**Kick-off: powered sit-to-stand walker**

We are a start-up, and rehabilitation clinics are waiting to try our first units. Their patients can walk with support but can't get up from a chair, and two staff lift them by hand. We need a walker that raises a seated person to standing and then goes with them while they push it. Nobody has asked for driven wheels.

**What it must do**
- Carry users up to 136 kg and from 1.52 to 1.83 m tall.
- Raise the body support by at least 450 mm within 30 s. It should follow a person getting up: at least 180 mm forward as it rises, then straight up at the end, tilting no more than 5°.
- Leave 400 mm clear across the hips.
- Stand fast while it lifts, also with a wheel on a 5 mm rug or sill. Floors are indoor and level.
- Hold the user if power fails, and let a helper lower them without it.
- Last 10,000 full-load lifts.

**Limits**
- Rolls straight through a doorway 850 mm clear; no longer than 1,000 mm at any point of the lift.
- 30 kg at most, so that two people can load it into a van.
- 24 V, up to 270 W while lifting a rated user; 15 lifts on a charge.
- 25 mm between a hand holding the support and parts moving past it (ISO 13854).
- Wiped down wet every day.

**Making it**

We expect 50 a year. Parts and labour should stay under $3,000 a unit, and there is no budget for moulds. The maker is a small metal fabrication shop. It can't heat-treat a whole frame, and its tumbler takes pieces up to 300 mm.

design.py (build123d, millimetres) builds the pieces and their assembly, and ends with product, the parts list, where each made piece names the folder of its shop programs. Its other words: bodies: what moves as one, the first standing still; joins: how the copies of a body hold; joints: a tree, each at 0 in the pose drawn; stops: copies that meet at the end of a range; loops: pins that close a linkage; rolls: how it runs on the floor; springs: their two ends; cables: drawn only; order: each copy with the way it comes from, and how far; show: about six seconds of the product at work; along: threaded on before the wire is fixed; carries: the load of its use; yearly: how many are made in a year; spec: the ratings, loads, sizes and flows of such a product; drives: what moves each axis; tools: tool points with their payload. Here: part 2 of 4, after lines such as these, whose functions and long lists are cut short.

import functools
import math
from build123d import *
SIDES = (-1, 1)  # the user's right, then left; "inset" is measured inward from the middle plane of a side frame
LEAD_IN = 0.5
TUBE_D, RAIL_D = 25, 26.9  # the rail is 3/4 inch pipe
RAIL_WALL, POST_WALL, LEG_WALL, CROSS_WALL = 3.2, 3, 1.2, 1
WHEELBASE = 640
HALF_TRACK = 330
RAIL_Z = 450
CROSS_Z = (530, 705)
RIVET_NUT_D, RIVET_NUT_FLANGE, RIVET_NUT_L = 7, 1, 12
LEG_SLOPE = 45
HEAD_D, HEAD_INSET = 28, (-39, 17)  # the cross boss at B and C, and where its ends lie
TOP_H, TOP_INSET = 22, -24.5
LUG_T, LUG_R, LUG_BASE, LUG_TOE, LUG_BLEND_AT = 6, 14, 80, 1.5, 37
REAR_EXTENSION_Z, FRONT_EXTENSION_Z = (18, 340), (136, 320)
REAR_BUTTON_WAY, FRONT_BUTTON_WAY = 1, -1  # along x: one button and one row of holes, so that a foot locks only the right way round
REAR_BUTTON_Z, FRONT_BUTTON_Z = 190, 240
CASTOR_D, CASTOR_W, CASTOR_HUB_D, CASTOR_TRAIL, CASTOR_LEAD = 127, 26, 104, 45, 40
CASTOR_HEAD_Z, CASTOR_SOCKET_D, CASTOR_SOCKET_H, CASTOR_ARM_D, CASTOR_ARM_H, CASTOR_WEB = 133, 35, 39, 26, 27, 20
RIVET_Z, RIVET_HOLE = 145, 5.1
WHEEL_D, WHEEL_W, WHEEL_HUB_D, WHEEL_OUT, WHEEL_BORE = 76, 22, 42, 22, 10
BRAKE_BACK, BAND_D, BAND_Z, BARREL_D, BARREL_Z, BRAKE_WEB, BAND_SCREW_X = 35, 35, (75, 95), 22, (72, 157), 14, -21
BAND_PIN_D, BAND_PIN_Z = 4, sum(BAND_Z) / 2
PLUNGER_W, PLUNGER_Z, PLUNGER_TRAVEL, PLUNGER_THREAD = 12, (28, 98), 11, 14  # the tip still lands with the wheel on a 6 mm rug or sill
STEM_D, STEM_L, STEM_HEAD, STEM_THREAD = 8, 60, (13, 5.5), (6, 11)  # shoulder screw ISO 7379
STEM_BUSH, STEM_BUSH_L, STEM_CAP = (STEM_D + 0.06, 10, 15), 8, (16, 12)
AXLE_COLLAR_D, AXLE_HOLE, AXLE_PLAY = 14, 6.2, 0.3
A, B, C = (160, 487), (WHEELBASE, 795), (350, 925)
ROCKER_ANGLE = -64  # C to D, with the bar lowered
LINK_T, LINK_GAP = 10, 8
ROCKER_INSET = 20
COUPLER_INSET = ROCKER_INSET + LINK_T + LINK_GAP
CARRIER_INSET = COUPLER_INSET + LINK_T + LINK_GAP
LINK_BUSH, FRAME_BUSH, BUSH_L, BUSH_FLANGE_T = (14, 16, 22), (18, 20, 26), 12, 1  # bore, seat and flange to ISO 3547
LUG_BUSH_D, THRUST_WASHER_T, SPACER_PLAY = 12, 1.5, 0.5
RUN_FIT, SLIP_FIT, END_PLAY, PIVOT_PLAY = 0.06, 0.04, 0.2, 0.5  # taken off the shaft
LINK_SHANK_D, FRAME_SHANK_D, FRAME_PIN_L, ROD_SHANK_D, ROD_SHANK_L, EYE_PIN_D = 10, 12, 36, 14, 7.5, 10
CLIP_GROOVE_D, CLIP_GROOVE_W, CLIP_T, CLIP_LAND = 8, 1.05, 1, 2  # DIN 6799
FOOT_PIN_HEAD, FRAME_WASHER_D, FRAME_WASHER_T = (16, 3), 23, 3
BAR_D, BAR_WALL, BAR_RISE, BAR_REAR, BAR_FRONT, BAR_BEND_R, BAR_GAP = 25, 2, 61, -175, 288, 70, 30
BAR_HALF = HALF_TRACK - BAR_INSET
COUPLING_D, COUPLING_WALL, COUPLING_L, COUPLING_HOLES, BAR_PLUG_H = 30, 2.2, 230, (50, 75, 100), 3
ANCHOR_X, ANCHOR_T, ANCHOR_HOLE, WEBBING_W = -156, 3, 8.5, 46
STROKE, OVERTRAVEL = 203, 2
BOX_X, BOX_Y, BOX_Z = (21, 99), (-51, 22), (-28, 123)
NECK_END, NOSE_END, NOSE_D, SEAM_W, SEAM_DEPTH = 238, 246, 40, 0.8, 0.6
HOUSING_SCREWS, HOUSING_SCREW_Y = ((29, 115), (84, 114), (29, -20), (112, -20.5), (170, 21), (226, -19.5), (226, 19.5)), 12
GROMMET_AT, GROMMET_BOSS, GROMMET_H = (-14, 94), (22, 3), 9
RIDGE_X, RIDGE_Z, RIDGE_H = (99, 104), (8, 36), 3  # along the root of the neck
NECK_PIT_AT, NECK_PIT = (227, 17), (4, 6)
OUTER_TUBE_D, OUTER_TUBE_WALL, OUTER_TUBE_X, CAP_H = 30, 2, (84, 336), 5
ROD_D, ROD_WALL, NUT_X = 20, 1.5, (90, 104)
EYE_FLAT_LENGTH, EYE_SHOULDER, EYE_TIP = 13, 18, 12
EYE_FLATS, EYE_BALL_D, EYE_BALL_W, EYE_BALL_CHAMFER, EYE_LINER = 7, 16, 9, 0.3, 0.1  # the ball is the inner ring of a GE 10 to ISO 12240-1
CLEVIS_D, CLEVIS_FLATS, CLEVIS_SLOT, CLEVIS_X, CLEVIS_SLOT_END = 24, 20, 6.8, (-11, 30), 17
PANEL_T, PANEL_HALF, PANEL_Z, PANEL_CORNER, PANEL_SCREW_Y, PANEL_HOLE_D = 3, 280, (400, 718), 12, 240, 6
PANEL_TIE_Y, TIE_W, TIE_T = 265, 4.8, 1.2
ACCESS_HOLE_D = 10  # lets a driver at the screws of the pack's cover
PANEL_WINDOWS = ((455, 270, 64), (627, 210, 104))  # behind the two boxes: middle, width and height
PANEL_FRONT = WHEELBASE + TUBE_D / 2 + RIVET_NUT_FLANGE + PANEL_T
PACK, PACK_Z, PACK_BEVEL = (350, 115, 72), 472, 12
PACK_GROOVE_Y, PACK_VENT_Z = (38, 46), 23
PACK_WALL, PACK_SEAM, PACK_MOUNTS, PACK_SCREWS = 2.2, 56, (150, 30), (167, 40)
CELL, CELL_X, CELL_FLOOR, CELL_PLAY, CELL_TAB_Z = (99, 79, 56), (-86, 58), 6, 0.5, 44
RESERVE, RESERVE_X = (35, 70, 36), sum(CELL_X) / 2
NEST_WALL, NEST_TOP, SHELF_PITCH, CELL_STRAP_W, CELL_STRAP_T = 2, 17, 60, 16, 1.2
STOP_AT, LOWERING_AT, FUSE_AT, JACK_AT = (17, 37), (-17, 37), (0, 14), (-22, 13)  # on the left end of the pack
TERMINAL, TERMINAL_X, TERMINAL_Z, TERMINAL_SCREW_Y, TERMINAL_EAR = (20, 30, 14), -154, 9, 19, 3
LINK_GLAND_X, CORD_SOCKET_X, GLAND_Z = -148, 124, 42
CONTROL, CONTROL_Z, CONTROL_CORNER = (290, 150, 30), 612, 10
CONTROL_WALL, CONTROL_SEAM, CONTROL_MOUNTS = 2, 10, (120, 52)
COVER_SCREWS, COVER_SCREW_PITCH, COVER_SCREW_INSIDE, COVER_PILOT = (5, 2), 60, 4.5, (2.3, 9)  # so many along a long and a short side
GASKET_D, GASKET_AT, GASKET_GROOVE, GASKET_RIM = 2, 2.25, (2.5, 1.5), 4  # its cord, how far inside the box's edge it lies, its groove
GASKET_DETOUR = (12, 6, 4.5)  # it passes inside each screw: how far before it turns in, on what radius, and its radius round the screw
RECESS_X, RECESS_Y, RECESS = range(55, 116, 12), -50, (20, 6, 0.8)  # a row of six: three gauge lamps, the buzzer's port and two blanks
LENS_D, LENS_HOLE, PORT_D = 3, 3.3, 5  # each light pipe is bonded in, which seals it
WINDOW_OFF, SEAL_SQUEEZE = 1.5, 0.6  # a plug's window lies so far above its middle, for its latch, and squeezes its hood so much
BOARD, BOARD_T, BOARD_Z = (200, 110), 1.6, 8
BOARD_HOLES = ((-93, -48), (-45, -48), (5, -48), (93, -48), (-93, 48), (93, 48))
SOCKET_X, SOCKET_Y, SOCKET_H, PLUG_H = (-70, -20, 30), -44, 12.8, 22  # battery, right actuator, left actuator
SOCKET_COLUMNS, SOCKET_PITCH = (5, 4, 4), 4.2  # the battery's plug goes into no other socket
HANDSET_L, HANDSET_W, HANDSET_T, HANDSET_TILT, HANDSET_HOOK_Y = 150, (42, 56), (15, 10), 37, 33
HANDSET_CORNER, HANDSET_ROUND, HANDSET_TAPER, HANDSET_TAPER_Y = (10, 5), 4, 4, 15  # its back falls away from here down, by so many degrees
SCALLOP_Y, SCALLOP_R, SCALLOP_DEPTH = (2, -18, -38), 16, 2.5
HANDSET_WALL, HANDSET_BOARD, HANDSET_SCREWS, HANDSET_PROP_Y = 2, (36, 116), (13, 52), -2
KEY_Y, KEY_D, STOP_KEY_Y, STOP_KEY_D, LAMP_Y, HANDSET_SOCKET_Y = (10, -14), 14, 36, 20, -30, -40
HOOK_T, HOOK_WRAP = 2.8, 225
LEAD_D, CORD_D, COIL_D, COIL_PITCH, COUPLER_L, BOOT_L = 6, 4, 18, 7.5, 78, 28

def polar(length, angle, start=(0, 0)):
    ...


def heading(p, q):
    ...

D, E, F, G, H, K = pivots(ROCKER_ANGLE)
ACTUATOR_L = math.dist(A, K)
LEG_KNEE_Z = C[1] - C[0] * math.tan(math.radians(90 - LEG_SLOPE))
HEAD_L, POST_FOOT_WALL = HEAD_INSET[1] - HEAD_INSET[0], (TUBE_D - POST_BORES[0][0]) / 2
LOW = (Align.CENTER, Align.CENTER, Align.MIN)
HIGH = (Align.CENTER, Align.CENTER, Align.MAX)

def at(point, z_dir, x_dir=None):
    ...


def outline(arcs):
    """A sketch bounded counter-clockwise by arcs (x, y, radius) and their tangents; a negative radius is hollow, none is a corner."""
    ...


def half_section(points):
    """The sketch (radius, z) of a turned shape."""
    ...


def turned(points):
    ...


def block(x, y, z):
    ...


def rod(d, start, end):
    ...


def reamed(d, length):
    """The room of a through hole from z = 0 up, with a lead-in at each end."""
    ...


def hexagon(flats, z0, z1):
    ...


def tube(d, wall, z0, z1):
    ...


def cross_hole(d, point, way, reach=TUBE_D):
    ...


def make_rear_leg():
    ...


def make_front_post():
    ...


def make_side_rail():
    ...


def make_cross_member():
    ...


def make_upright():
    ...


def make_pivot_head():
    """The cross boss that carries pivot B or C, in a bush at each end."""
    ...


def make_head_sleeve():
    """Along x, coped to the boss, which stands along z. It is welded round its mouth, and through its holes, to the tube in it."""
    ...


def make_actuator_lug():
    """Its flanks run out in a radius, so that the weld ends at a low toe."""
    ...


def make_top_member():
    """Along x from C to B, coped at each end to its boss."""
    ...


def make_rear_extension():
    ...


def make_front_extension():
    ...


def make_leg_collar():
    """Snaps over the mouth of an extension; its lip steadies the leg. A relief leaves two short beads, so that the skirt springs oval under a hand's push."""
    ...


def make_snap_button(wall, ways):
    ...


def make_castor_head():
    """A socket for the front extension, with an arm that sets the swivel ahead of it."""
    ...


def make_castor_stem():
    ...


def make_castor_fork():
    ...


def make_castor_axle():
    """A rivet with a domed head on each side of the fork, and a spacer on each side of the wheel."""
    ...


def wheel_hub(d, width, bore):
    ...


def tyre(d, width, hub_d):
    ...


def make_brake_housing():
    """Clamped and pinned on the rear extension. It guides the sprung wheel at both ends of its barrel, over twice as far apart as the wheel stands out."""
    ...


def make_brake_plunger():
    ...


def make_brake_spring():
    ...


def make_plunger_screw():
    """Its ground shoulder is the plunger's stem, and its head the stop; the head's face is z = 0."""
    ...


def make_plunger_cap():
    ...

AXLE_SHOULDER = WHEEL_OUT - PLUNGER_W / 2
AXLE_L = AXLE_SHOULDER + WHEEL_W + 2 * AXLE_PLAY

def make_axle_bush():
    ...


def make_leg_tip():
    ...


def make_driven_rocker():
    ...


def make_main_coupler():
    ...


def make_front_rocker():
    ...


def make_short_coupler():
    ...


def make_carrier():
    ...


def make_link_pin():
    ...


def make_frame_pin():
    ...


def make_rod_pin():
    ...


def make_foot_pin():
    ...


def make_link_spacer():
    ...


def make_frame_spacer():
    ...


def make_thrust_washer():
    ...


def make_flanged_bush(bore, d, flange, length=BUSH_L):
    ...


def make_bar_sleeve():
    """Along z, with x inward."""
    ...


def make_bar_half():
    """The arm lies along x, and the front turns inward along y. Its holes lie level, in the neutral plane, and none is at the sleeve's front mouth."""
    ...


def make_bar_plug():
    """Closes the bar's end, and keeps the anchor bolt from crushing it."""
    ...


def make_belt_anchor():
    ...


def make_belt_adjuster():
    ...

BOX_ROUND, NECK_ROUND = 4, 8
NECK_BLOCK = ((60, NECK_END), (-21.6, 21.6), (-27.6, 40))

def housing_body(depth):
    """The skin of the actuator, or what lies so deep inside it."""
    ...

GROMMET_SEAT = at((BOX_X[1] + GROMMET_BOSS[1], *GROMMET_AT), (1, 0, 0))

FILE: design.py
@functools.cache
def housing():
    """Both halves as one, with the groove along their seam."""
    with BuildPart() as seam:
        add(block((0, NECK_END - NECK_ROUND), (-SEAM_W / 2, SEAM_W / 2), (2 * BOX_Z[0], 2 * BOX_Z[1])))
        add(housing_body(SEAM_DEPTH), mode=Mode.SUBTRACT)
    with BuildPart() as part:
        add(housing_body(0))
        add(seam.part, mode=Mode.SUBTRACT)
        add(at((0, 0, 0), (1, 0, 0)) * turned([(0, NECK_END - 1), (NOSE_D / 2 - 2, NECK_END - 1), (NOSE_D / 2 - 2, NECK_END + 2), (NOSE_D / 2, NECK_END + 3),
                                               (NOSE_D / 2, NOSE_END - 1.5), (NOSE_D / 2 - 1.5, NOSE_END), (0, NOSE_END)]))
        with BuildSketch(Plane.XZ.offset(NECK_BLOCK[1][1] - NECK_ROUND)):
            add(outline([(RIDGE_X[0], RIDGE_Z[0], 1.5), (RIDGE_X[1], RIDGE_Z[1], 1.5)]))
        extrude(amount=NECK_ROUND + RIDGE_H)
        with Locations(GROMMET_SEAT):
            add(turned([(0, 0), (GROMMET_BOSS[0] / 2 - 1, 0), (GROMMET_BOSS[0] / 2, -1), (GROMMET_BOSS[0] / 2, -2 * GROMMET_BOSS[1]), (0, -2 * GROMMET_BOSS[1])]))
        add(rod(OUTER_TUBE_D, (OUTER_TUBE_X[0], 0, 0), (NOSE_END, 0, 0)), mode=Mode.SUBTRACT)
        add(rod(CLEVIS_D, (0, 0, 0), (CLEVIS_X[1], 0, 0)), mode=Mode.SUBTRACT)
        (x, z), (d, depth) = NECK_PIT_AT, NECK_PIT
        add(rod(d, (x, NECK_BLOCK[1][0], z), (x, NECK_BLOCK[1][0] + depth, z)), mode=Mode.SUBTRACT)
        for x, z in HOUSING_SCREWS:
            add(rod(2.9, (x, HOUSING_SCREW_Y - 16, z), (x, HOUSING_SCREW_Y, z)), mode=Mode.SUBTRACT)
            add(rod(6.2, (x, HOUSING_SCREW_Y, z), (x, 2 * BOX_Y[1], z)), mode=Mode.SUBTRACT)
    return part.part


def make_actuator_shell():
    with BuildPart() as part:
        add(housing())
        split(bisect_by=Plane.XZ, keep=Keep.TOP)
    return part.part


def make_actuator_cover():
    with BuildPart() as part:
        add(housing())
        split(bisect_by=Plane.XZ, keep=Keep.BOTTOM)
    return part.part


def make_lead_grommet():
    r = LEAD_D / 2
    return turned([(r, 0), (8, 0), (8, 2), (6.5, 3), (5, GROMMET_H), (r, GROMMET_H)])


def make_clevis():
    """Along z from the foot pin."""
    r, (tip, root) = CLEVIS_D / 2, CLEVIS_X
    with BuildPart() as part:
        revolve(half_section([(0, tip), (r - 1, tip), (r, tip + 1), (r, root), (0, root)]), Axis.Z)
        add(block((-r, r), (-CLEVIS_SLOT / 2, CLEVIS_SLOT / 2), (tip, CLEVIS_SLOT_END)), mode=Mode.SUBTRACT)
        for side in SIDES:
            add(block((-r, r), (side * CLEVIS_FLATS / 2, side * r), (tip, CLEVIS_SLOT_END)), mode=Mode.SUBTRACT)
        add(at((0, -CLEVIS_FLATS / 2, 0), (0, 1, 0)) * reamed(EYE_PIN_D, CLEVIS_FLATS), mode=Mode.SUBTRACT)
    return part.part


TUBE_BORE = OUTER_TUBE_D - 2 * OUTER_TUBE_WALL


def make_outer_tube():
    """Its floor is the lower stop."""
    with BuildPart() as part:
        add(rod(OUTER_TUBE_D, (0, 0, OUTER_TUBE_X[0]), (0, 0, OUTER_TUBE_X[1])))
        add(rod(TUBE_BORE, (0, 0, NUT_X[0] - OVERTRAVEL), (0, 0, OUTER_TUBE_X[1])), mode=Mode.SUBTRACT)
    return part.part


def make_guide_cap():
    """Its spigot guides the rod, and is the upper stop."""
    r, bore, end, stop = OUTER_TUBE_D / 2, ROD_D / 2 + 0.1, OUTER_TUBE_X[1], NUT_X[1] + STROKE + OVERTRAVEL
    return turned([(bore, stop), (TUBE_BORE / 2, stop), (TUBE_BORE / 2, end), (r - SEAM_DEPTH, end), (r, end + SEAM_DEPTH), (r, end + CAP_H - 1), (r - 1, end + CAP_H), (bore, end + CAP_H)])


def make_push_tube():
    """With the nut at its foot."""
    with BuildPart() as part:
        add(tube(ROD_D, ROD_WALL, NUT_X[1], ACTUATOR_L - EYE_SHOULDER))
        add(rod(TUBE_BORE - 0.2, (0, 0, NUT_X[0]), (0, 0, NUT_X[1])))
    return part.part


def make_rod_eye():
    """Swaged round its ball, on a liner of PTFE."""
    r = ROD_D / 2
    with BuildPart() as part:
        revolve(half_section([(0, EYE_TIP), (r - 2, EYE_TIP), (r, EYE_TIP - 2), (r, LEAD_IN - EYE_SHOULDER), (r - LEAD_IN, -EYE_SHOULDER), (0, -EYE_SHOULDER)]), Axis.Z)
        for side in SIDES:
            add(block((-r, r), (side * EYE_FLATS / 2, side * ROD_D), (-EYE_FLAT_LENGTH, EYE_TIP)), mode=Mode.SUBTRACT)
        Sphere(EYE_BALL_D / 2 + EYE_LINER, rotation=(90, 0, 0), mode=Mode.SUBTRACT)
    return part.part


def make_eye_bush():  # a ball, which lets the pin tilt by 7 degrees as the rocker twists, so that the rod takes no moment
    with BuildPart() as part:
        Sphere(EYE_BALL_D / 2)
        Cylinder(EYE_BALL_D, EYE_BALL_W, mode=Mode.INTERSECT)
        Hole(EYE_PIN_D / 2)
        chamfer(part.faces().filter_by(GeomType.CYLINDER).edges().filter_by(GeomType.CIRCLE), EYE_BALL_CHAMFER)
    return part.part


# ---------------------------------------------------------------- panel, battery pack, control box and handset

def grid(half_x, half_y):
    return [(x * half_x, y * half_y) for x in (-1, 1) for y in (-1, 1)]


PANEL_HOLES = ([(side * PANEL_SCREW_Y, z) for side in SIDES for z in CROSS_Z] + [(x, PACK_Z + y) for x, y in grid(*PACK_MOUNTS)] + [(x, CONTROL_Z + y) for x, y in grid(*CONTROL_MOUNTS)]
               + [(x, CROSS_Z[0] + y) for x, y in grid(PANEL_TIE_Y, (TUBE_D + TIE_T) / 2)])
ACCESS_HOLES = [(x, PACK_Z + y) for x, y in grid(*PACK_SCREWS)]


def make_panel():
    with BuildPart() as part:
        with BuildSketch():
            with Locations((0, sum(PANEL_Z) / 2)):
                RectangleRounded(2 * PANEL_HALF, PANEL_Z[1] - PANEL_Z[0], PANEL_CORNER)
            with Locations(*PANEL_HOLES):
                Circle(PANEL_HOLE_D / 2, mode=Mode.SUBTRACT)
            with Locations(*ACCESS_HOLES):
                Circle(ACCESS_HOLE_D / 2, mode=Mode.SUBTRACT)
            for z, width, height in PANEL_WINDOWS:
                with Locations((0, z)):
                    RectangleRounded(width, height, PANEL_CORNER, mode=Mode.SUBTRACT)
        extrude(amount=-PANEL_T)
    return part.part


def band(size, corner, outer, inner, z):
    """A ring that follows a box's outline, between two distances inside it."""
    with BuildPart() as part:
        with BuildSketch(Plane.XY.offset(z[0])):
            for inside, mode in ((outer, Mode.ADD), (inner, Mode.SUBTRACT)):
                RectangleRounded(size[0] - 2 * inside, size[1] - 2 * inside, corner - inside, mode=mode)
        extrude(amount=z[1] - z[0])
    return part.part


LIP_H, LIP_W, LIP_PLAY = 1.5, 1.2, 0.3


def tray(size, wall, seam, corner, mounts):
    """The back of a box: floor, walls and bosses for the M5 inserts."""
    with BuildPart() as part:
        with BuildSketch():
            RectangleRounded(size[0], size[1], corner)
        extrude(amount=wall)
        add(band(size, corner, 0, wall, (0, seam)))
        with Locations(*grid(*mounts)):
            Cylinder(6, 12, align=LOW)
            Cylinder(3, 10, align=LOW, mode=Mode.SUBTRACT)
    return part.part


def lid(skin, room, screws, foot, boss_d, pilot):
    """A cover, with bosses for its screws that end at z = foot; pilot: the diameter and depth of their blind holes."""
    with BuildPart() as part:
        add(skin)
        add(room, mode=Mode.SUBTRACT)
        with BuildPart():
            with Locations(*((x, y, foot) for x, y in screws)):
                Cylinder(boss_d / 2, skin.bounding_box().size.Z, align=LOW)
            add(room, mode=Mode.INTERSECT)
        with Locations(*((x, y, foot) for x, y in screws)):
            Cylinder(pilot[0] / 2, pilot[1], align=LOW, mode=Mode.SUBTRACT)
    return part.part


def pack_body(wall):
    length, height, depth = PACK
    with BuildPart() as part:
        with BuildSketch(Plane.XY.offset(PACK_SEAM)):
            RectangleRounded(length - 2 * wall, height - 2 * wall, 6 - wall)
        extrude(amount=depth - PACK_SEAM - wall)
        half, bevel = height / 2 - wall, PACK_BEVEL - 0.6 * wall
        with BuildSketch(Plane.YZ) as section:
            Polygon((-half - 1, 0), (half + 1, 0), (half + 1, depth - wall - bevel - 1), (half - bevel - 1, depth - wall + 1), (1 + bevel - half, depth - wall + 1), (-half - 1, depth - wall - bevel - 1), align=None)
        extrude(amount=length, both=True, mode=Mode.INTERSECT)
    return part.part


def make_pack_base():
    """A deep tray that holds the blocks and all the wiring, so that the cover comes off alone."""
    length, height, _ = PACK
    nest = (CELL[0] + 2 * CELL_PLAY, CELL[1] + 2 * CELL_PLAY)
    with BuildPart() as part:
        add(tray(PACK, PACK_WALL, PACK_SEAM, 6, PACK_MOUNTS))
        add(band(PACK, 6, 0, PACK_WALL + LIP_PLAY + LIP_W, (PACK_SEAM - 3, PACK_SEAM)))
        add(band(PACK, 6, PACK_WALL + LIP_PLAY, PACK_WALL + LIP_PLAY + LIP_W, (PACK_SEAM, PACK_SEAM + LIP_H)))  # the lip locates the cover
        for x, y in grid(*PACK_SCREWS):
            add(block((x, math.copysign(length / 2 - PACK_WALL / 2, x)), (y - 2, y + 2), (0, PACK_SEAM - 3)))
        with Locations(*grid(*PACK_SCREWS)):
            Cylinder(5.2, PACK_SEAM + LIP_H, align=LOW)
            Cylinder(3.6, PACK_SEAM - 3, align=LOW, mode=Mode.SUBTRACT)
            Hole(1.9)
        for x in CELL_X:  # for each block a nest, two shelves that it stands on and two ribs behind it
            with BuildSketch(Plane.XY.offset(PACK_WALL)):
                with Locations((x, 0)):
                    Rectangle(nest[0] + 2 * NEST_WALL, nest[1] + 2 * NEST_WALL)
                    Rectangle(*nest, mode=Mode.SUBTRACT)
                    Rectangle(SHELF_PITCH - NEST_WALL, height, mode=Mode.SUBTRACT)
            extrude(amount=NEST_TOP - PACK_WALL)
            for rib in ((x + side * (SHELF_PITCH - NEST_WALL) / 2, x + side * (SHELF_PITCH + NEST_WALL) / 2) for side in SIDES):
                add(block(rib, (PACK_WALL - height / 2, -nest[1] / 2), (PACK_WALL, PACK_SEAM - 3)))
                add(block(rib, (-nest[1] / 2, nest[1] / 2), (PACK_WALL, CELL_FLOOR)))
        for x in (RESERVE_X + side * (CELL_STRAP_W / 2 + 2 * NEST_WALL) for side in SIDES):  # the reserve's shelves
            add(block((x - NEST_WALL / 2, x + NEST_WALL / 2), (PACK_WALL - height / 2, -RESERVE[1] / 2), (PACK_WALL, CELL_FLOOR + RESERVE[2] / 2)))
        with Locations(*((x, 0, PACK_WALL) for x in (*CELL_X, RESERVE_X))):  # a bridge for each strap
            Box(CELL_STRAP_W + 10, 40, CELL_FLOOR - PACK_WALL, align=LOW)
            Box(CELL_STRAP_W + 2, 40, CELL_STRAP_T + 0.4, align=LOW, mode=Mode.SUBTRACT)
        with Locations(*((TERMINAL_X, side * TERMINAL_SCREW_Y, 1.5) for side in SIDES)):
            Cylinder(3.6, TERMINAL_Z - 1.5, align=LOW)
            Cylinder(1.15, TERMINAL_Z, align=LOW, mode=Mode.SUBTRACT)
        with BuildSketch(Plane.YZ.offset(-length / 2)):  # vents for the blocks
            with Locations((-6, PACK_VENT_Z)), GridLocations(8, 0, 8, 1):
                Rectangle(6, 9)
            with Locations((30, PACK_VENT_Z + 8)):
                Rectangle(2.5, 25)
        extrude(amount=PACK_WALL, mode=Mode.SUBTRACT)
        for y in PACK_GROOVE_Y:
            add(block((-length / 2, SEAM_DEPTH - length / 2), (y - SEAM_W, y + SEAM_W), (0, PACK_SEAM)), mode=Mode.SUBTRACT)
        for (y, z), d in ((STOP_AT, 22.3), (LOWERING_AT, 22.3), (FUSE_AT, 12.3), (JACK_AT, 8.3)):
            add(rod(d, (length / 2 - PACK_WALL, y, z), (length / 2, y, z)), mode=Mode.SUBTRACT)
        for x in (LINK_GLAND_X, CORD_SOCKET_X):
            add(rod(12.3, (x, -height / 2, GLAND_Z), (x, PACK_WALL - height / 2, GLAND_Z)), mode=Mode.SUBTRACT)
    return part.part


def make_pack_cover():
    length, _, depth = PACK
    with BuildPart() as part:
        add(lid(pack_body(0), pack_body(PACK_WALL), grid(*PACK_SCREWS), PACK_SEAM + LIP_H, 8, (2.8, 12.5)))
        with BuildSketch(Plane.XY.offset(depth)):
            RectangleRounded(length - 28, 50, 4)
        extrude(amount=-SEAM_DEPTH, mode=Mode.SUBTRACT)
    return part.part


def make_battery():
    with BuildPart() as part:
        Box(*CELL, align=LOW)
        fillet(part.edges().filter_by(Axis.X), 2)
        with Locations((CELL[0] / 2 + 3, 0, CELL_TAB_Z)), GridLocations(0, 50, 1, 2):
            Box(6, 4.8, 0.8)
    return part.part


def make_reserve_battery():  # eight cells in two rows, shrink-wrapped
    with BuildPart() as part:
        Box(*RESERVE, align=LOW)
        fillet(part.edges().filter_by(Axis.X), 2)
    return part.part


def make_battery_strap(size):  # round a battery, and under the bridge behind it
    half, top, back, t = size[1] / 2, CELL_FLOOR + size[2], PACK_WALL + 0.4, CELL_STRAP_T
    with BuildPart() as part:
        with BuildSketch(Plane.YZ):
            with Locations((0, (top + back + t) / 2)):
                RectangleRounded(2 * (half + t), top + t - back, 2 + t)
                RectangleRounded(2 * half, top - back - t, 2, mode=Mode.SUBTRACT)
            with Locations((0, top + t)):
                Rectangle(50, t, align=(Align.CENTER, Align.MIN))
        extrude(amount=CELL_STRAP_W / 2, both=True)
    return part.part


def make_terminal_block():
    with BuildPart() as part:
        Box(*TERMINAL, align=LOW)
        with BuildSketch():
            SlotCenterToCenter(2 * TERMINAL_SCREW_Y, 8, rotation=90)
            with GridLocations(0, 2 * TERMINAL_SCREW_Y, 1, 2):
                Circle(1.6, mode=Mode.SUBTRACT)
        extrude(amount=TERMINAL_EAR)
    return part.part


def make_stop_button():
    return turned([(0, -42), (10, -42), (10, -12), (11, -12), (11, 0), (14.5, 0), (14.5, 6), (9, 7), (9, 12), (19, 14), (19, 21), (14, 25), (0, 26)])


def make_lowering_key():  # its cap lies sunk in its ring, so that a knock doesn't work it
    return turned([(0, -42), (10, -42), (10, -12), (11, -12), (11, 0), (14.5, 0), (14.5, 7), (13.5, 8), (11, 8), (11, 6), (0, 6)])


def make_fuse_holder():
    return turned([(0, -40), (1, -40), (1, -34), (5, -34), (5, -10), (6, -10), (6, 0), (8, 0), (8, 3), (6.5, 3), (6.5, 10), (0, 10)])


def make_charge_socket():
    return turned([(0, -13), (3.25, -13), (3.25, -8), (4, -8), (4, 0), (5, 0), (5, 2), (2.8, 2), (2.8, -7), (1, -7), (1, 1), (0, 1)])


def make_charge_fuse():
    return rod(3, (0, 0, 0), (0, 0, -8))


def make_gland():
    with BuildPart() as part:
        revolve(half_section([(0, -8), (6, -8), (6, 5.5), (8.3, 5.5), (8.3, 16), (6, 22), (0, 22)]), Axis.Z)
        add(hexagon(15, 0, 3.5))
        add(rod(LEAD_D + 0.1, (0, 0, -8), (0, 0, 22)), mode=Mode.SUBTRACT)
    return part.part


CORD_SOCKET_H, CORD_PLUG_H = 14, 42  # M12 to IEC 61076-2-101


def make_cord_socket():
    with BuildPart() as part:
        revolve(half_section([(0, -10), (6, -10), (6, 3.5), (7, 3.5), (7, CORD_SOCKET_H), (6, CORD_SOCKET_H), (6, 5), (0, 5)]), Axis.Z)
        add(hexagon(15, 0, 3.5))
    return part.part


def make_cord_plug():
    """Moulded on the coiled cord; its knurled ring screws into the socket."""
    ring, r = CORD_SOCKET_H + 0.5, CORD_D / 2
    return turned([(0, 5), (6, 5), (6, ring), (7.5, ring), (7.5, ring + 9), (6, ring + 10), (6, CORD_PLUG_H - 10), (r + 1.5, CORD_PLUG_H), (r, CORD_PLUG_H), (r, CORD_PLUG_H - 6), (0, CORD_PLUG_H - 6)])


def control_body(wall):
    with BuildPart() as part:
        with BuildSketch(Plane.XY.offset(CONTROL_SEAM)):
            RectangleRounded(CONTROL[0] - 2 * wall, CONTROL[1] - 2 * wall, CONTROL_CORNER - wall)
        extrude(amount=CONTROL[2] - CONTROL_SEAM - wall)
        fillet(part.edges().group_by(Axis.Z)[-1], 4.5 - wall)
    return part.part


def control_rim(quarter, along, inside):
    """A point by one of the control box's four sides, counted counter-clockwise from its left: so far along it from its middle, and so far inside it."""
    return polar(along, 90 * quarter + 90, polar(CONTROL[quarter % 2] / 2 - inside, 90 * quarter))


def cover_screws_along(quarter):
    count = COVER_SCREWS[1 - quarter % 2]
    return [(k - (count - 1) / 2) * COVER_SCREW_PITCH for k in range(count)]


COVER_SCREW_AT = [control_rim(quarter, along, COVER_SCREW_INSIDE) for quarter in range(4) for along in cover_screws_along(quarter)]


def gasket_line(inside):
    """The face within the gasket's middle line, or within a line so far inside that. All the cover's screws lie outside it."""
    (lead, turn, round_screw), arcs = GASKET_DETOUR, []
    for quarter in range(4):
        for along in cover_screws_along(quarter):
            before, after = ((*control_rim(quarter, along + way * lead, GASKET_AT + turn), turn - inside) for way in SIDES)
            arcs += [before, (*control_rim(quarter, along, COVER_SCREW_INSIDE), -round_screw - inside), after]
        arcs.append((*control_rim(quarter, CONTROL[1 - quarter % 2] / 2 - CONTROL_CORNER, CONTROL_CORNER), CONTROL_CORNER - GASKET_AT - inside))
    return outline(arcs)


def gasket_band(outer, inner, z):
    """A ring between two distances inside the gasket's line; without the outer, it reaches to the box's edge."""
    with BuildPart() as part:
        with BuildSketch(Plane.XY.offset(z[0])):
            RectangleRounded(*CONTROL[:2], CONTROL_CORNER) if outer is None else add(gasket_line(outer))
            add(gasket_line(inner), mode=Mode.SUBTRACT)
        extrude(amount=z[1] - z[0])
    return part.part


def make_control_base():
    (width, depth), lip = GASKET_GROOVE, GASKET_RIM - GASKET_AT + LIP_PLAY
    with BuildPart() as part:
        add(tray(CONTROL, CONTROL_WALL, CONTROL_SEAM, CONTROL_CORNER, CONTROL_MOUNTS))
        add(gasket_band(None, lip + LIP_W, (CONTROL_SEAM - 3, CONTROL_SEAM)))
        add(gasket_band(lip, lip + LIP_W, (CONTROL_SEAM, CONTROL_SEAM + LIP_H)))  # the lip locates the cover
        add(gasket_band(-width / 2, width / 2, (CONTROL_SEAM - depth, CONTROL_SEAM)), mode=Mode.SUBTRACT)
        with Locations(*COVER_SCREW_AT):
            Cylinder(4.4, CONTROL_SEAM - 3, align=LOW)
            Cylinder(3, CONTROL_SEAM - 3, align=LOW, mode=Mode.SUBTRACT)
            Hole(1.6)
        with Locations(*((x, y, 1) for x, y in BOARD_HOLES)):
            Cylinder(3.5, BOARD_Z - 1, align=LOW)
            Cylinder(1.15, BOARD_Z, align=LOW, mode=Mode.SUBTRACT)
    return part.part


def plug_window(columns, play=0):
    return RectangleRounded(columns * SOCKET_PITCH + 7 + 2 * play, 21 + 2 * play, 2 + play)


def make_control_cover():
    """Its only openings are filled: by the plugs' seals, the lenses and the port's membrane."""
    with BuildPart() as part:
        add(lid(control_body(0), control_body(CONTROL_WALL), COVER_SCREW_AT, CONTROL_SEAM, 7, COVER_PILOT))
        add(gasket_band(None, GASKET_RIM - GASKET_AT, (CONTROL_SEAM, CONTROL_SEAM + CONTROL_WALL)))
        with Locations(*((x, y, CONTROL_SEAM) for x, y in COVER_SCREW_AT)):
            Cylinder(COVER_PILOT[0] / 2, CONTROL_WALL, align=LOW, mode=Mode.SUBTRACT)
        with BuildSketch(Plane.XY.offset(CONTROL[2])):
            with Locations(*((x, RECESS_Y) for x in RECESS_X)):
                SlotOverall(*RECESS[:2], rotation=90)
        extrude(amount=-RECESS[2], mode=Mode.SUBTRACT)
        with BuildSketch(Plane.XY.offset(CONTROL[2])):
            for x, columns in zip(SOCKET_X, SOCKET_COLUMNS):
                with Locations((x, SOCKET_Y + WINDOW_OFF)):
                    plug_window(columns)
            for x, d in zip(RECESS_X, (LENS_HOLE, LENS_HOLE, LENS_HOLE, PORT_D)):
                with Locations((x, RECESS_Y)):
                    Circle(d / 2)
        extrude(amount=-CONTROL_WALL, mode=Mode.SUBTRACT)
    return part.part


def make_control_gasket():  # the cover squeezes it by a quarter
    path = Pos(0, 0, CONTROL_SEAM - GASKET_GROOVE[1] + GASKET_D / 2) * gasket_line(0).wire()
    with BuildPart() as part:
        with BuildSketch(Plane(origin=path @ 0, z_dir=path % 0)):
            Circle(GASKET_D / 2)
        sweep(path=path)
    return part.part


def make_lens(length):
    r = LENS_D / 2
    return turned([(0, 0.8), (r, 0.6), (r + 0.5, 0), (r, 0), (r, -length), (0, -length)])


def make_port_membrane():
    return rod(2 * PORT_D, (0, 0, -0.3), (0, 0, 0))


def make_control_board():
    with BuildPart() as part:
        with BuildSketch():
            Rectangle(*BOARD)
            with Locations(*BOARD_HOLES):
                Circle(1.6, mode=Mode.SUBTRACT)
        extrude(amount=BOARD_T)
    return part.part


def make_socket(columns):
    """Mini-Fit Jr header of two rows, with the ramp for the plug's latch."""
    half = columns * SOCKET_PITCH / 2
    with BuildPart() as part:
        Box(2 * half + 1.2, 9.6, SOCKET_H, align=LOW)
        add(block((0.1 - half, half - 0.1), (-4.1, 4.1), (3, SOCKET_H)), mode=Mode.SUBTRACT)
        with BuildSketch(Plane.YZ):
            Polygon((4.8, 8), (5.5, 8), (4.8, 11), align=None)
        extrude(amount=1.7, both=True)
    return part.part


def make_plug(columns):
    """Its latch's thumb pad stands clear of the cover."""
    half, back = columns * SOCKET_PITCH / 2, SOCKET_H + PLUG_H - 8
    with BuildPart() as part:
        with BuildSketch(Plane.XY.offset(SOCKET_H)):
            RectangleRounded(2 * half + 5, 16, 3)
        extrude(amount=back - SOCKET_H)
        with BuildSketch(Plane.XY.offset(back)):
            Circle(5)
        extrude(amount=8, taper=8)
        add(block((0.15 - half, half - 0.15), (-4.05, 4.05), (3, SOCKET_H)))
        with BuildSketch(Plane.YZ):
            Polygon((5.6, SOCKET_H), (5.6, 7.95), (4.9, 7.95), (5.6, 5.5), (6.4, 5.5), (6.4, SOCKET_H), align=None)
        extrude(amount=1.7, both=True)
        with BuildSketch(Plane.YZ):
            Polygon((8, SOCKET_H), (9, SOCKET_H), (10.5, back - 1), (9.5, back - 1), (8, SOCKET_H + 3), align=None)
        extrude(amount=3.5, both=True)
    return part.part


def make_plug_seal(columns):
    """A rubber hood on a plug: it fills the window, laps over the cover, and lets a thumb press the latch through it."""
    face = CONTROL[2] - BOARD_Z - BOARD_T
    with BuildPart() as part:
        for z, play, height in ((face - CONTROL_WALL, SEAL_SQUEEZE, CONTROL_WALL), (face, 2, 2), (face + 2, 0, 6)):
            with BuildSketch(Plane.XY.offset(z)):
                with Locations((0, WINDOW_OFF)):
                    plug_window(columns, play)
            extrude(amount=height)
        chamfer(part.edges().group_by(Axis.Z)[-1], 1.5)
        add(make_plug(columns), mode=Mode.SUBTRACT)
    return part.part


def make_lead_coupler():
    """The sealed plug and socket between an actuator's short lead and its cable; the lead's moulded end passes through a tie."""
    tie = LEAD_COUPLERS[0].inverse() * TIES[0] * Pos(LEAD_OFF, 0, 0)
    enter, leave = ((tie * Pos(0, 0, z)).position for z in (-4, 4))
    with BuildPart() as part:
        with BuildLine() as path:
            Spline((0, 0, COUPLER_L), enter, tangents=((0, 0, 1), leave - enter))
            Line(enter, leave)
        with BuildSketch(Plane.XY.offset(COUPLER_L)):
            Circle(LEAD_D / 2)
        sweep(path=path.wire())
        revolve(half_section([(0, -14), (3.5, -14), (6, 0), (13, 0), (13.5, 3), (13, 6), (10, 7), (10, 30), (9.4, 30.5), (10, 31), (10, 50), (8, 52), (6.5, 72), (4, COUPLER_L), (0, COUPLER_L)]), Axis.Z)
    return part.part


def cable_tie(round_what):
    """Round a tube and what it holds there, given as arcs (x, y, radius), the tube first; its head lies on the tube."""
    r = round_what[0][2]
    with BuildPart() as part:
        with BuildSketch():
            add(outline([(x, y, radius + TIE_T) for x, y, radius in round_what]))
            with Locations((0, r + 2.5)):
                Rectangle(7, 5)
                Rectangle(12, TIE_T, align=(Align.MAX, Align.CENTER))  # its cut tail
            add(outline(round_what), mode=Mode.SUBTRACT)
        extrude(amount=TIE_W / 2, both=True)
    return part.part


def make_cable_tie(tube_d):
    return cable_tie([(0, 0, tube_d / 2), ((tube_d + LEAD_D) / 2, 0, LEAD_D / 2 + 0.02)])


def make_panel_tie():
    return cable_tie([(0, 0, TUBE_D / 2), *((PANEL_FRONT - WHEELBASE, side * TUBE_D / 2, 0) for side in SIDES)])


def handset_back_z(y):
    return max(0, HANDSET_TAPER_Y - y) * math.tan(math.radians(HANDSET_TAPER)) - HANDSET_T[0]


@functools.cache
def handset_body(wall):
    """y runs up the handset; its keys face +z, and its back is hollowed for three fingers."""
    corners = [(way * (HANDSET_W[end] / 2 - HANDSET_CORNER[end]), SIDES[end] * (HANDSET_L / 2 - HANDSET_CORNER[end]), HANDSET_CORNER[end] - wall) for end, way in ((0, -1), (0, 1), (1, 1), (1, -1))]
    with BuildPart() as part:
        extrude(Pos(0, 0, wall - HANDSET_T[0]) * outline(corners), sum(HANDSET_T) - 2 * wall, dir=(0, 0, 1))
        fillet(part.faces().filter_by(Axis.Z).edges(), HANDSET_ROUND - wall)
        split(bisect_by=Plane(origin=(0, HANDSET_TAPER_Y, -HANDSET_T[0]), z_dir=(0, *polar(1, 90 - HANDSET_TAPER))).offset(wall), keep=Keep.TOP)
        for y in SCALLOP_Y:
            add(cross_hole(2 * (SCALLOP_R + wall), (0, y, handset_back_z(y) + SCALLOP_DEPTH - SCALLOP_R), (1, 0, 0), HANDSET_L), mode=Mode.SUBTRACT)
    return part.part


def handset_shell(keep):
    with BuildPart() as part:
        add(handset_body(0))
        add(handset_body(HANDSET_WALL), mode=Mode.SUBTRACT)
        add(rod(7, (0, -HANDSET_L, 0), (0, 5 - HANDSET_L / 2, 0)), mode=Mode.SUBTRACT)
        split(bisect_by=Plane.XY, keep=keep)
    return part.part


def make_handset_front():
    with BuildPart() as part:
        add(handset_shell(Keep.TOP))
        with Locations(*grid(*HANDSET_SCREWS)):
            Cylinder(2.8, HANDSET_T[1] - 1, align=LOW)
            Cylinder(0.85, HANDSET_T[1] - HANDSET_WALL, align=LOW, mode=Mode.SUBTRACT)
        for y, d in (*((y, KEY_D + 0.8) for y in KEY_Y), (STOP_KEY_Y, STOP_KEY_D + 0.8), (LAMP_Y, LENS_HOLE)):
            with Locations((0, y)):
                Hole(d / 2)
    return part.part


HOOK_Z = -HANDSET_T[0] - COUPLING_D / 2

def make_handset_back():
    r, end = COUPLING_D / 2, 90 - HOOK_WRAP
    with BuildPart() as part:
        add(handset_shell(Keep.BOTTOM))
        with BuildPart():
            with Locations(*((x, y, -BOARD_T) for x, y in (*grid(*HANDSET_SCREWS), (0, HANDSET_PROP_Y)))):
                Cylinder(3.6, HANDSET_T[0], align=HIGH)
            add(handset_body(HANDSET_WALL / 2), mode=Mode.INTERSECT)
        with Locations(*((x, y, -BOARD_T - 2) for x, y in grid(*HANDSET_SCREWS))):
            Cylinder(2.4, HANDSET_T[0], align=HIGH, mode=Mode.SUBTRACT)
            Hole(1.25)
        with BuildSketch(Plane.YZ):  # the hook springs over the bar's coupling
            with Locations((HANDSET_HOOK_Y, HOOK_Z)):
                with BuildSketch(mode=Mode.PRIVATE) as hook:
                    with BuildLine():
                        CenterArc((0, 0), r, 90, -HOOK_WRAP)
                        CenterArc((0, 0), r + HOOK_T, 90, -HOOK_WRAP)
                        Line(polar(r, 90), polar(r + HOOK_T, 90))
                        Polyline(polar(r, end), polar(r + 7, end - 18), polar(r + 7 + HOOK_T, end - 13), polar(r + HOOK_T, end))
                    make_face()
                add(hook.sketch)
        extrude(amount=8, both=True)
    return part.part


def make_handset_board():
    with BuildPart() as part:
        with BuildSketch():
            Rectangle(*HANDSET_BOARD)
            with Locations(*grid(*HANDSET_SCREWS)):
                Circle(1.35, mode=Mode.SUBTRACT)
        extrude(amount=BOARD_T)
    return part.part


def make_handset_key(d):  # the skirt of its rubber cap seals on the inside of the front
    r, skirt, top = d / 2, HANDSET_T[1] - HANDSET_WALL, HANDSET_T[1] + 1.5
    with BuildPart() as part:
        Box(12, 12, 4, align=LOW)
        add(turned([(0, 4), (5, 4), (r + 2, skirt - 1), (r + 2, skirt), (r, skirt), (r, top - 1), (r - 1, top), (0, top)]))
    return part.part


def make_handset_socket():  # JST PH, side entry
    with BuildPart() as part:
        add(block((-5, 5), (-6.2, 1.4), (0, 4.8)))
        add(block((-4.4, 4.4), (-6.2, -1), (0.5, 4.3)), mode=Mode.SUBTRACT)
        add(block((-2, 2), (-4.5, -2.5), (4.3, 4.8)), mode=Mode.SUBTRACT)
    return part.part


def make_handset_plug():
    with BuildPart() as part:
        add(block((-4.35, 4.35), (-8.2, -1), (0.55, 4.25)))
        with BuildSketch(Plane.YZ):
            Polygon((-4.45, 4.25), (-2.6, 4.25), (-4.45, 4.7), align=None)
        extrude(amount=1.8, both=True)
    return part.part


def make_cord_boot():
    """Moulded on the cord and trapped between the handset's halves, it takes the cord's pull."""
    r = CORD_D / 2
    return turned([(r, -HANDSET_WALL - 2), (5.5, -HANDSET_WALL - 2), (5.5, -HANDSET_WALL), (3.5, -HANDSET_WALL), (3.5, 0), (6, 0), (3, BOOT_L), (r, BOOT_L)])


COIL_WAY = [(680, -190, 692), (712, -192, 560), (726, -192, 460), (727, -175, 380), (722, -100, 314), (714, 0, 302), (704, 90, 316), (PANEL_FRONT + GLAND_Z, CORD_SOCKET_X, 358)]
CORD_END_Z = PACK_Z - PACK[1] / 2 - CORD_PLUG_H + 6


@functools.cache
def coil_helix():
    """The handset's cord where it is coiled: from the upper cross member, down past the pack and up under it."""
    way = Edge.make_spline(COIL_WAY)
    count, side, points = 6 * round(way.length / COIL_PITCH), Vector(1, 0, 0), []
    for k in range(count + 1):
        along = way % (k / count)
        side = (side - along * side.dot(along)).normalized()
        points.append(way @ (k / count) + side.rotate(Axis((0, 0, 0), along), 60 * k) * min(1, (count - k) / 4) * (COIL_D - CORD_D) / 2)
    return Edge.make_spline(points)


def make_coiled_cord():
    helix, spans = coil_helix(), 24
    with BuildPart() as part:
        with BuildSketch(Plane(origin=helix @ 0, z_dir=helix % 0)):
            Circle(CORD_D / 2)
        sweep(path=Wire([helix.trim(k / spans, (k + 1) / spans) for k in range(spans)]), is_frenet=True)
        x, y, z = COIL_WAY[-1]
        add(rod(CORD_D + 2, (x, y, z - 4), (x, y, z + 6)))
        add(rod(CORD_D, (x, y, z), (x, y, CORD_END_Z)))
    return part.part


# ---------------------------------------------------------------- standard parts

def shank(d, length):
    c = min(0.12 * d, 0.6)
    return [(d / 2, 0), (d / 2, c - length), (d / 2 - c, -length), (0, -length)]


def socket_screw(head, d, length, key):
    with BuildPart() as part:
        revolve(half_section(head + shank(d, length)), Axis.Z)
        add(hexagon(key, 0.45 * head[0][1], head[0][1]), mode=Mode.SUBTRACT)
    return part.part


def make_cap_screw(d, length):
    r, key = {8: (6.5, 6)}[d]
    return socket_screw([(0, d), (0.9 * r, d), (r, 0.9 * d), (r, 0)], d, length, key)


def make_button_screw(d, length):
    r, h, key = {5: (4.75, 2.75, 3), 6: (5.25, 3.3, 4)}[d]
    return socket_screw([(0, h), (0.45 * r, h), (0.75 * r, 0.7 * h), (r, 0.15 * h), (r, 0)], d, length, key)


def make_tapping_screw(d, length):
    r, h = 0.95 * d, 0.83 * d
    with BuildPart() as part:
        revolve(half_section([(0, h), (0.65 * r, h), (r, 0.58 * h), (r, 0), (d / 2, 0), (d / 2, 0.8 * d - length), (0.1 * d, -length), (0, -length)]), Axis.Z)
        with Locations((0, 0, h)), PolarLocations(0, 2, angular_range=180):
            Box(d, 0.22 * d, 0.55 * h, align=HIGH, mode=Mode.SUBTRACT)
    return part.part


def make_nut(d, flats, height, top=()):
    """A hexagon nut on z = 0; top: the outline of its locking collar or dome."""
    r, c = flats / 2, 0.06 * flats
    with BuildPart() as part:
        add(hexagon(flats, 0, height))
        revolve(half_section([(d / 2, 0), (r, 0), (1.16 * r, c), (1.16 * r, height - c), (r, height), (d / 2, height)]), Axis.Z, mode=Mode.INTERSECT)
        if top:
            revolve(half_section([(d / 2, height), *top]), Axis.Z)
    return part.part


def make_lock_nut(d):
    flats, height, overall = {6: (10, 5.2, 7), 8: (13, 6.8, 9.2)}[d]
    return make_nut(d, flats, height, [(0.47 * flats, height), (0.4 * flats, overall), (d / 2, overall)])


def make_dome_nut():
    return make_nut(10, 16, 8, [(7.6, 8), *(polar(7.6, angle, (0, 12.4)) for angle in range(0, 90, 15)), (0, 20), (0, 12), (5, 12)])


def make_flange_nut():
    with BuildPart() as part:
        add(make_nut(12, 18, 12))
        revolve(half_section([(6, 0), (13, 0), (13, 1.8), (9, 3.5), (6, 3.5)]), Axis.Z)
    return part.part


def make_rivet_nut():
    r = RIVET_NUT_D / 2
    return turned([(2.5, RIVET_NUT_FLANGE), (5, RIVET_NUT_FLANGE), (5, 0), (r, 0), (r, -RIVET_NUT_L), (2.5, -RIVET_NUT_L)])


def make_spring_pin(d, length):
    """ISO 8752, about its middle."""
    wall, half = {4: 0.8, 8: 1.5}[d], length / 2
    with BuildPart() as part:
        add(tube(d, wall, -half, half))
        chamfer(part.edges().filter_by(GeomType.CIRCLE).sort_by(SortBy.RADIUS)[-2:], wall / 3)
        add(block((0, d), (-wall / 4, wall / 4), (-half, half)), mode=Mode.SUBTRACT)
    return part.part


def make_washer(d):
    bore, outside, thickness = {5: (5.3, 10, 1), 6: (6.4, 12, 1.6), 8: (8.4, 16, 1.6)}[d]
    return tube(outside, (outside - bore) / 2, 0, thickness)


def make_frame_washer():
    """Thick enough to bridge the spacer's bore, and wide enough to meet the bush's flange."""
    return tube(FRAME_WASHER_D, (FRAME_WASHER_D - 8.4) / 2, 0, FRAME_WASHER_T)


def make_clip():
    with BuildPart() as part:
        add(tube(16, 8 - CLIP_GROOVE_D / 2, 0, CLIP_T))
        with BuildSketch():
            Polygon((0, 3.3), (2.3, 3.3), (8, 4.5), (8, -4.5), (2.3, -3.3), (0, -3.3), align=None)
        extrude(amount=CLIP_T, dir=(0, 0, 1), mode=Mode.SUBTRACT)
    return part.part


def make_rivet(d, grip):
    head = [(0, 0.6 * d), (0.45 * d, 0.48 * d), (0.75 * d, 0.22 * d), (0.875 * d, 0), (d / 2, 0)]
    return turned(head + [(r, -grip - z) for r, z in reversed(head)])


# ---------------------------------------------------------------- places

def y_at(side, inset):
    return side * (HALF_TRACK - inset)


def on_axis(pivot, side, inset, way=1):
    """On a pivot's axis, with z outward (1) or inward (-1)."""
    return at((pivot[0], y_at(side, inset), pivot[1]), (0, side * way, 0), (1, 0, 0))


def laid(pivot, angle, side, inset, thickness=LINK_T):
    """A plate whose outer face lies at this inset."""
    return Pos(pivot[0], y_at(side, inset + thickness / 2) + thickness / 2, pivot[1]) * Rot(90, 0, 0) * Rot(0, 0, angle)


def axial(x):
    """On an actuator's axis, with z along the rod and x toward the motor."""
    return at((x, 0, 0), (1, 0, 0), (0, 0, 1))


REAR = [Pos(0, y_at(side, 0), 0) for side in SIDES]
FRONT = [Pos(WHEELBASE, y_at(side, 0), 0) for side in SIDES]
SWIVEL = [leg * Pos(CASTOR_LEAD, 0, CASTOR_HEAD_Z) for leg in FRONT]
CASTOR_AXLE = [leg * at((CASTOR_LEAD - CASTOR_TRAIL, 0, CASTOR_D / 2), (0, 1, 0)) for leg in FRONT]
PLUNGER = [leg * Pos(-BRAKE_BACK, 0, 0) for leg in REAR]
REAR_AXLE = [place * at((0, side * PLUNGER_W / 2, WHEEL_D / 2), (0, side, 0)) for side, place in zip(SIDES, PLUNGER)]
REAR_WHEEL = [place * Pos(0, 0, AXLE_SHOULDER + AXLE_PLAY + WHEEL_W / 2) for place in REAR_AXLE]
ACTUATOR = [Pos(A[0], y_at(side, 0), A[1]) * Rot(0, -heading(A, K), 0) for side in SIDES]
CARRIAGE = Pos(G[0], 0, G[1]) * Rot(0, 90 - heading(H, G), 0) * Pos(0, 0, BAR_RISE)
BELT = [CARRIAGE * Pos(ANCHOR_X, side * (BAR_HALF + BAR_D / 2 + ANCHOR_T / 2), 0) for side in SIDES]
PANEL = at((PANEL_FRONT, 0, 0), (1, 0, 0), (0, 1, 0))
PACK_BOX, CONTROL_BOX = PANEL * Pos(0, PACK_Z), PANEL * Pos(0, CONTROL_Z)
PACK_END = [PACK_BOX * at((PACK[0] / 2, y, z), (1, 0, 0)) for y, z in (STOP_AT, FUSE_AT, JACK_AT, LOWERING_AT)]
GLANDS = [PACK_BOX * at((x, -PACK[1] / 2, GLAND_Z), (0, -1, 0)) for x in (LINK_GLAND_X, CORD_SOCKET_X)]
SOCKETS = [CONTROL_BOX * Pos(x, SOCKET_Y, BOARD_Z + BOARD_T) for x in SOCKET_X]
HANDSET = CARRIAGE * Pos(BAR_FRONT, 0, 0) * Rot(0, -HANDSET_TILT, 0) * at((0, 0, 0), (-1, 0, 0), (0, -1, 0)) * Pos(0, -HANDSET_HOOK_Y, -HOOK_Z)
BOOT = HANDSET * at((0, -HANDSET_L / 2, 0), (0, -1, 0))
LINK_PIVOTS = [(D, ROCKER_INSET), (E, ROCKER_INSET), (F, ROCKER_INSET), (G, COUPLER_INSET), (H, COUPLER_INSET)]
MOVING_PIVOTS = [(pivot, side, inset) for side in SIDES for pivot, inset in LINK_PIVOTS]
FIXED_PIVOTS = [(pivot, side) for side in SIDES for pivot in (C, B)]
HEAD_SLEEVES = [laid(pivot, 90 - LEG_SLOPE if pivot == C else 90, side, 0, 0) for pivot, side in FIXED_PIVOTS]
LEAD_OFF, RAIL_LEAD_OFF = (TUBE_D + LEAD_D) / 2, (RAIL_D + LEAD_D) / 2
COUPLER_FOOT, COUPLER_SLOPE = (29, 551), 61
SLOPE_TIE, LEG_TIE_Z, RAIL_TIE_X, POST_TIE_Z = 103, 487, 204, 425
SLOPE_TIE_TURN, COUPLER_LEAN = 45, 7  # the tie holds the lead so far round the leg, away from the grommet, which widens its loop, and the coupler leans after it
SLOPE_TIE_AT = polar(SLOPE_TIE, 90 - LEG_SLOPE, (0, LEG_KNEE_Z))
LEAD_COUPLERS = [Pos(COUPLER_FOOT[0], y_at(side, 0), COUPLER_FOOT[1]) * Rot(0, 90 - COUPLER_SLOPE, 0) * Rot(-COUPLER_LEAN, 0, 0) for side in SIDES]
TIES = [place for side in SIDES for place in (
    at((SLOPE_TIE_AT[0], y_at(side, 0), SLOPE_TIE_AT[1]), (1, 0, 1), (1, 0, -1)) * Rot(0, 0, SLOPE_TIE_TURN), at((0, y_at(side, 0), LEG_TIE_Z), (0, 0, -1), (1, 0, 0)),
    at((WHEELBASE, y_at(side, 0), POST_TIE_Z), (0, 0, side), (0, -side, 0)))]

if __name__ == "__main__":
    rear_leg, front_post, side_rail, cross_member, pivot_head = make_rear_leg(), make_front_post(), make_side_rail(), make_cross_member(), make_pivot_head()
    head_sleeve, lug, top_member, rear_extension, front_extension = make_head_sleeve(), make_actuator_lug(), make_top_member(), make_rear_extension(), make_front_extension()
    snap_button, post_button, bar_button = make_snap_button(LEG_WALL, [REAR_BUTTON_WAY]), make_snap_button(POST_FOOT_WALL, [FRONT_BUTTON_WAY]), make_snap_button(BAR_WALL, SIDES)
    collar, castor_head, castor_stem, castor_fork, castor_axle = make_leg_collar(), make_castor_head(), make_castor_stem(), make_castor_fork(), make_castor_axle()
    castor_hub, castor_tyre = wheel_hub(CASTOR_HUB_D, CASTOR_W, 8.1), tyre(CASTOR_D, CASTOR_W, CASTOR_HUB_D)
    rear_hub, rear_tyre = wheel_hub(WHEEL_HUB_D, WHEEL_W, WHEEL_BORE), tyre(WHEEL_D, WHEEL_W, WHEEL_HUB_D)
    brake_housing, plunger, spring, axle_bush, leg_tip = make_brake_housing(), make_brake_plunger(), make_brake_spring(), make_axle_bush(), make_leg_tip()
    plunger_screw, plunger_bush, plunger_cap = make_plunger_screw(), make_flanged_bush(*STEM_BUSH, STEM_BUSH_L), make_plunger_cap()
    rocker, main_coupler, front_rocker, short_coupler, carrier = make_driven_rocker(), make_main_coupler(), make_front_rocker(), make_short_coupler(), make_carrier()
    link_pin, frame_pin, rod_pin, foot_pin = make_link_pin(), make_frame_pin(), make_rod_pin(), make_foot_pin()
    link_bush, frame_bush, thrust_washer, frame_washer = make_flanged_bush(*LINK_BUSH), make_flanged_bush(*FRAME_BUSH), make_thrust_washer(), make_frame_washer()
    link_spacer, frame_spacer, clip, flange_nut, rivet_nut = make_link_spacer(), make_frame_spacer(), make_clip(), make_flange_nut(), make_rivet_nut()
    sleeve, bar_half, bar_plug, anchor, adjuster = make_bar_sleeve(), make_bar_half(), make_bar_plug(), make_belt_anchor(), make_belt_adjuster()
    shell, cover, clevis, grommet = make_actuator_shell(), make_actuator_cover(), make_clevis(), make_lead_grommet()
    push_tube, rod_eye, eye_bush, outer_tube, guide_cap = make_push_tube(), make_rod_eye(), make_eye_bush(), make_outer_tube(), make_guide_cap()
    lug_bush, lens = tube(LUG_BUSH_D, (LUG_BUSH_D - EYE_PIN_D) / 2, 0, LUG_T), make_lens(CONTROL[2] - RECESS[2] - BOARD_Z - BOARD_T - 2)
    battery, battery_strap, lead_coupler, handset_key = make_battery(), make_battery_strap(CELL), make_lead_coupler(), make_handset_key(KEY_D)
    leg_tie, rail_tie, panel_tie, ring_nut = make_cable_tie(TUBE_D), make_cable_tie(RAIL_D), make_panel_tie(), make_nut(22, 26, 5)
    washer, lock_nut = {d: make_washer(d) for d in (5, 6, 8)}, {d: make_lock_nut(d) for d in (6, 8)}
    cap_screw, button_screw, tapping_screw = map(functools.cache, (make_cap_screw, make_button_screw, make_tapping_screw))
    spring_pin, socket, plug, plug_seal = map(functools.cache, (make_spring_pin, make_socket, make_plug, make_plug_seal))
    rivet, dome_nut, thin_nut_8, thin_nut_12, insert = make_rivet(5, CASTOR_SOCKET_D), make_dome_nut(), make_nut(8, 13, 4), make_nut(12, 18, 6), tube(6, 0.5, -8, 0)
    boxes = ((PACK_BOX, PACK_MOUNTS), (CONTROL_BOX, CONTROL_MOUNTS))
    flip, across = Rot(180, 0, 0), Rot(90, 0, 0)

    assembly = Compound(children=[
        *[leg * rear_leg for leg in REAR],  # Rear leg
        *[leg * front_post for leg in FRONT],  # Front post
        *[leg * Pos(WHEELBASE / 2, 0, RAIL_Z) * side_rail for leg in REAR],  # Side rail
        *[Pos(WHEELBASE, 0, z) * Rot(0, 0, 90) * cross_member for z in CROSS_Z],  # Cross member
        at((WHEELBASE, 0, sum(CROSS_Z) / 2), (0, 1, 0), (0, 0, 1)) * make_upright(),  # Upright-1
        *[on_axis(pivot, side, HEAD_INSET[1]) * pivot_head for pivot, side in FIXED_PIVOTS],  # Pivot head
        *[place * head_sleeve for place in HEAD_SLEEVES],  # Head sleeve
        *[laid(A, 0, side, -LUG_T / 2, LUG_T) * lug for side in SIDES],  # Actuator lug
        *[laid(C, heading(C, B), side, TOP_INSET, 0) * top_member for side in SIDES],  # Top member
        *[leg * rear_extension for leg in REAR],  # Rear extension
        *[leg * front_extension for leg in FRONT],  # Front extension
        *[leg * Pos(0, 0, ends[1]) * collar for legs, ends in ((REAR, REAR_EXTENSION_Z), (FRONT, FRONT_EXTENSION_Z)) for leg in legs],  # Leg collar
        *[leg * Pos(0, 0, REAR_BUTTON_Z) * snap_button for leg in REAR],  # Snap button
        *[leg * Pos(0, 0, FRONT_BUTTON_Z) * post_button for leg in FRONT],  # Post button
        *[leg * Pos(0, 0, CASTOR_HEAD_Z) * castor_head for leg in FRONT],  # Castor head
        *[leg * at((0, CASTOR_SOCKET_D / 2, RIVET_Z), (0, 1, 0)) * rivet for leg in FRONT],  # Castor rivet
        *[place * castor_stem for place in SWIVEL],  # Castor stem
        *[place * Pos(0, 0, CASTOR_ARM_H) * dome_nut for place in SWIVEL],  # Castor nut
        *[place * castor_fork for place in SWIVEL],  # Castor fork
        *[place * castor_axle for place in CASTOR_AXLE],  # Castor axle
        *[place * castor_hub for place in CASTOR_AXLE],  # Castor hub
        *[place * castor_tyre for place in CASTOR_AXLE],  # Castor tyre
        *[leg * leg_tip for leg in REAR],  # Leg tip
        *[leg * brake_housing for leg in REAR],  # Brake housing
        *[leg * at((BAND_SCREW_X, BRAKE_WEB / 2, BAND_PIN_Z), (0, 1, 0)) * tapping_screw(2.9, 13) for leg in REAR],  # Band screw
        *[leg * Pos(0, 0, BAND_PIN_Z) * across * spring_pin(BAND_PIN_D, BAND_D) for leg in REAR],  # Band pin
        *[place * plunger for place in PLUNGER],  # Brake plunger
        *[place * Pos(0, 0, PLUNGER_Z[1]) * spring for place in PLUNGER],  # Brake spring
        *[place * Pos(0, 0, BARREL_Z[1]) * plunger_bush for place in PLUNGER],  # Plunger bush
        *[place * Pos(0, 0, PLUNGER_Z[1] + STEM_L) * plunger_screw for place in PLUNGER],  # Plunger screw
        *[place * Pos(0, 0, PLUNGER_Z[1] + STEM_L) * plunger_cap for place in PLUNGER],  # Plunger cap
        *[place * axle_bush for place in REAR_AXLE],  # Axle bush
        *[place * Pos(0, 0, AXLE_L) * washer[6] for place in REAR_AXLE],  # Axle washer
        *[place * Pos(0, 0, AXLE_L + 1.6) * button_screw(6, 60) for place in REAR_AXLE],  # Axle screw
        *[place * Pos(0, 0, -PLUNGER_W) * flip * lock_nut[6] for place in REAR_AXLE],  # Axle nut
        *[place * rear_hub for place in REAR_WHEEL],  # Rear hub
        *[place * rear_tyre for place in REAR_WHEEL],  # Rear tyre

        *[laid(C, ROCKER_ANGLE, side, ROCKER_INSET) * rocker for side in SIDES],  # Driven rocker
        *[laid(B, heading(B, F), side, ROCKER_INSET) * front_rocker for side in SIDES],  # Front rocker
        *[laid(G, heading(G, F), side, COUPLER_INSET) * main_coupler for side in SIDES],  # Main coupler
        *[laid(E, heading(E, H), side, COUPLER_INSET) * short_coupler for side in SIDES],  # Short coupler
        *[CARRIAGE * at((0, y_at(side, CARRIER_INSET), -BAR_RISE), (0, -side, 0), (side, 0, 0)) * carrier for side in SIDES],  # Carrier
        *[on_axis(pivot, side, inset) * link_bush for pivot, side, inset in MOVING_PIVOTS],  # Link bush
        *[on_axis(pivot, side, inset - BUSH_FLANGE_T - PIVOT_PLAY) * link_pin for pivot, side, inset in MOVING_PIVOTS],  # Link pin
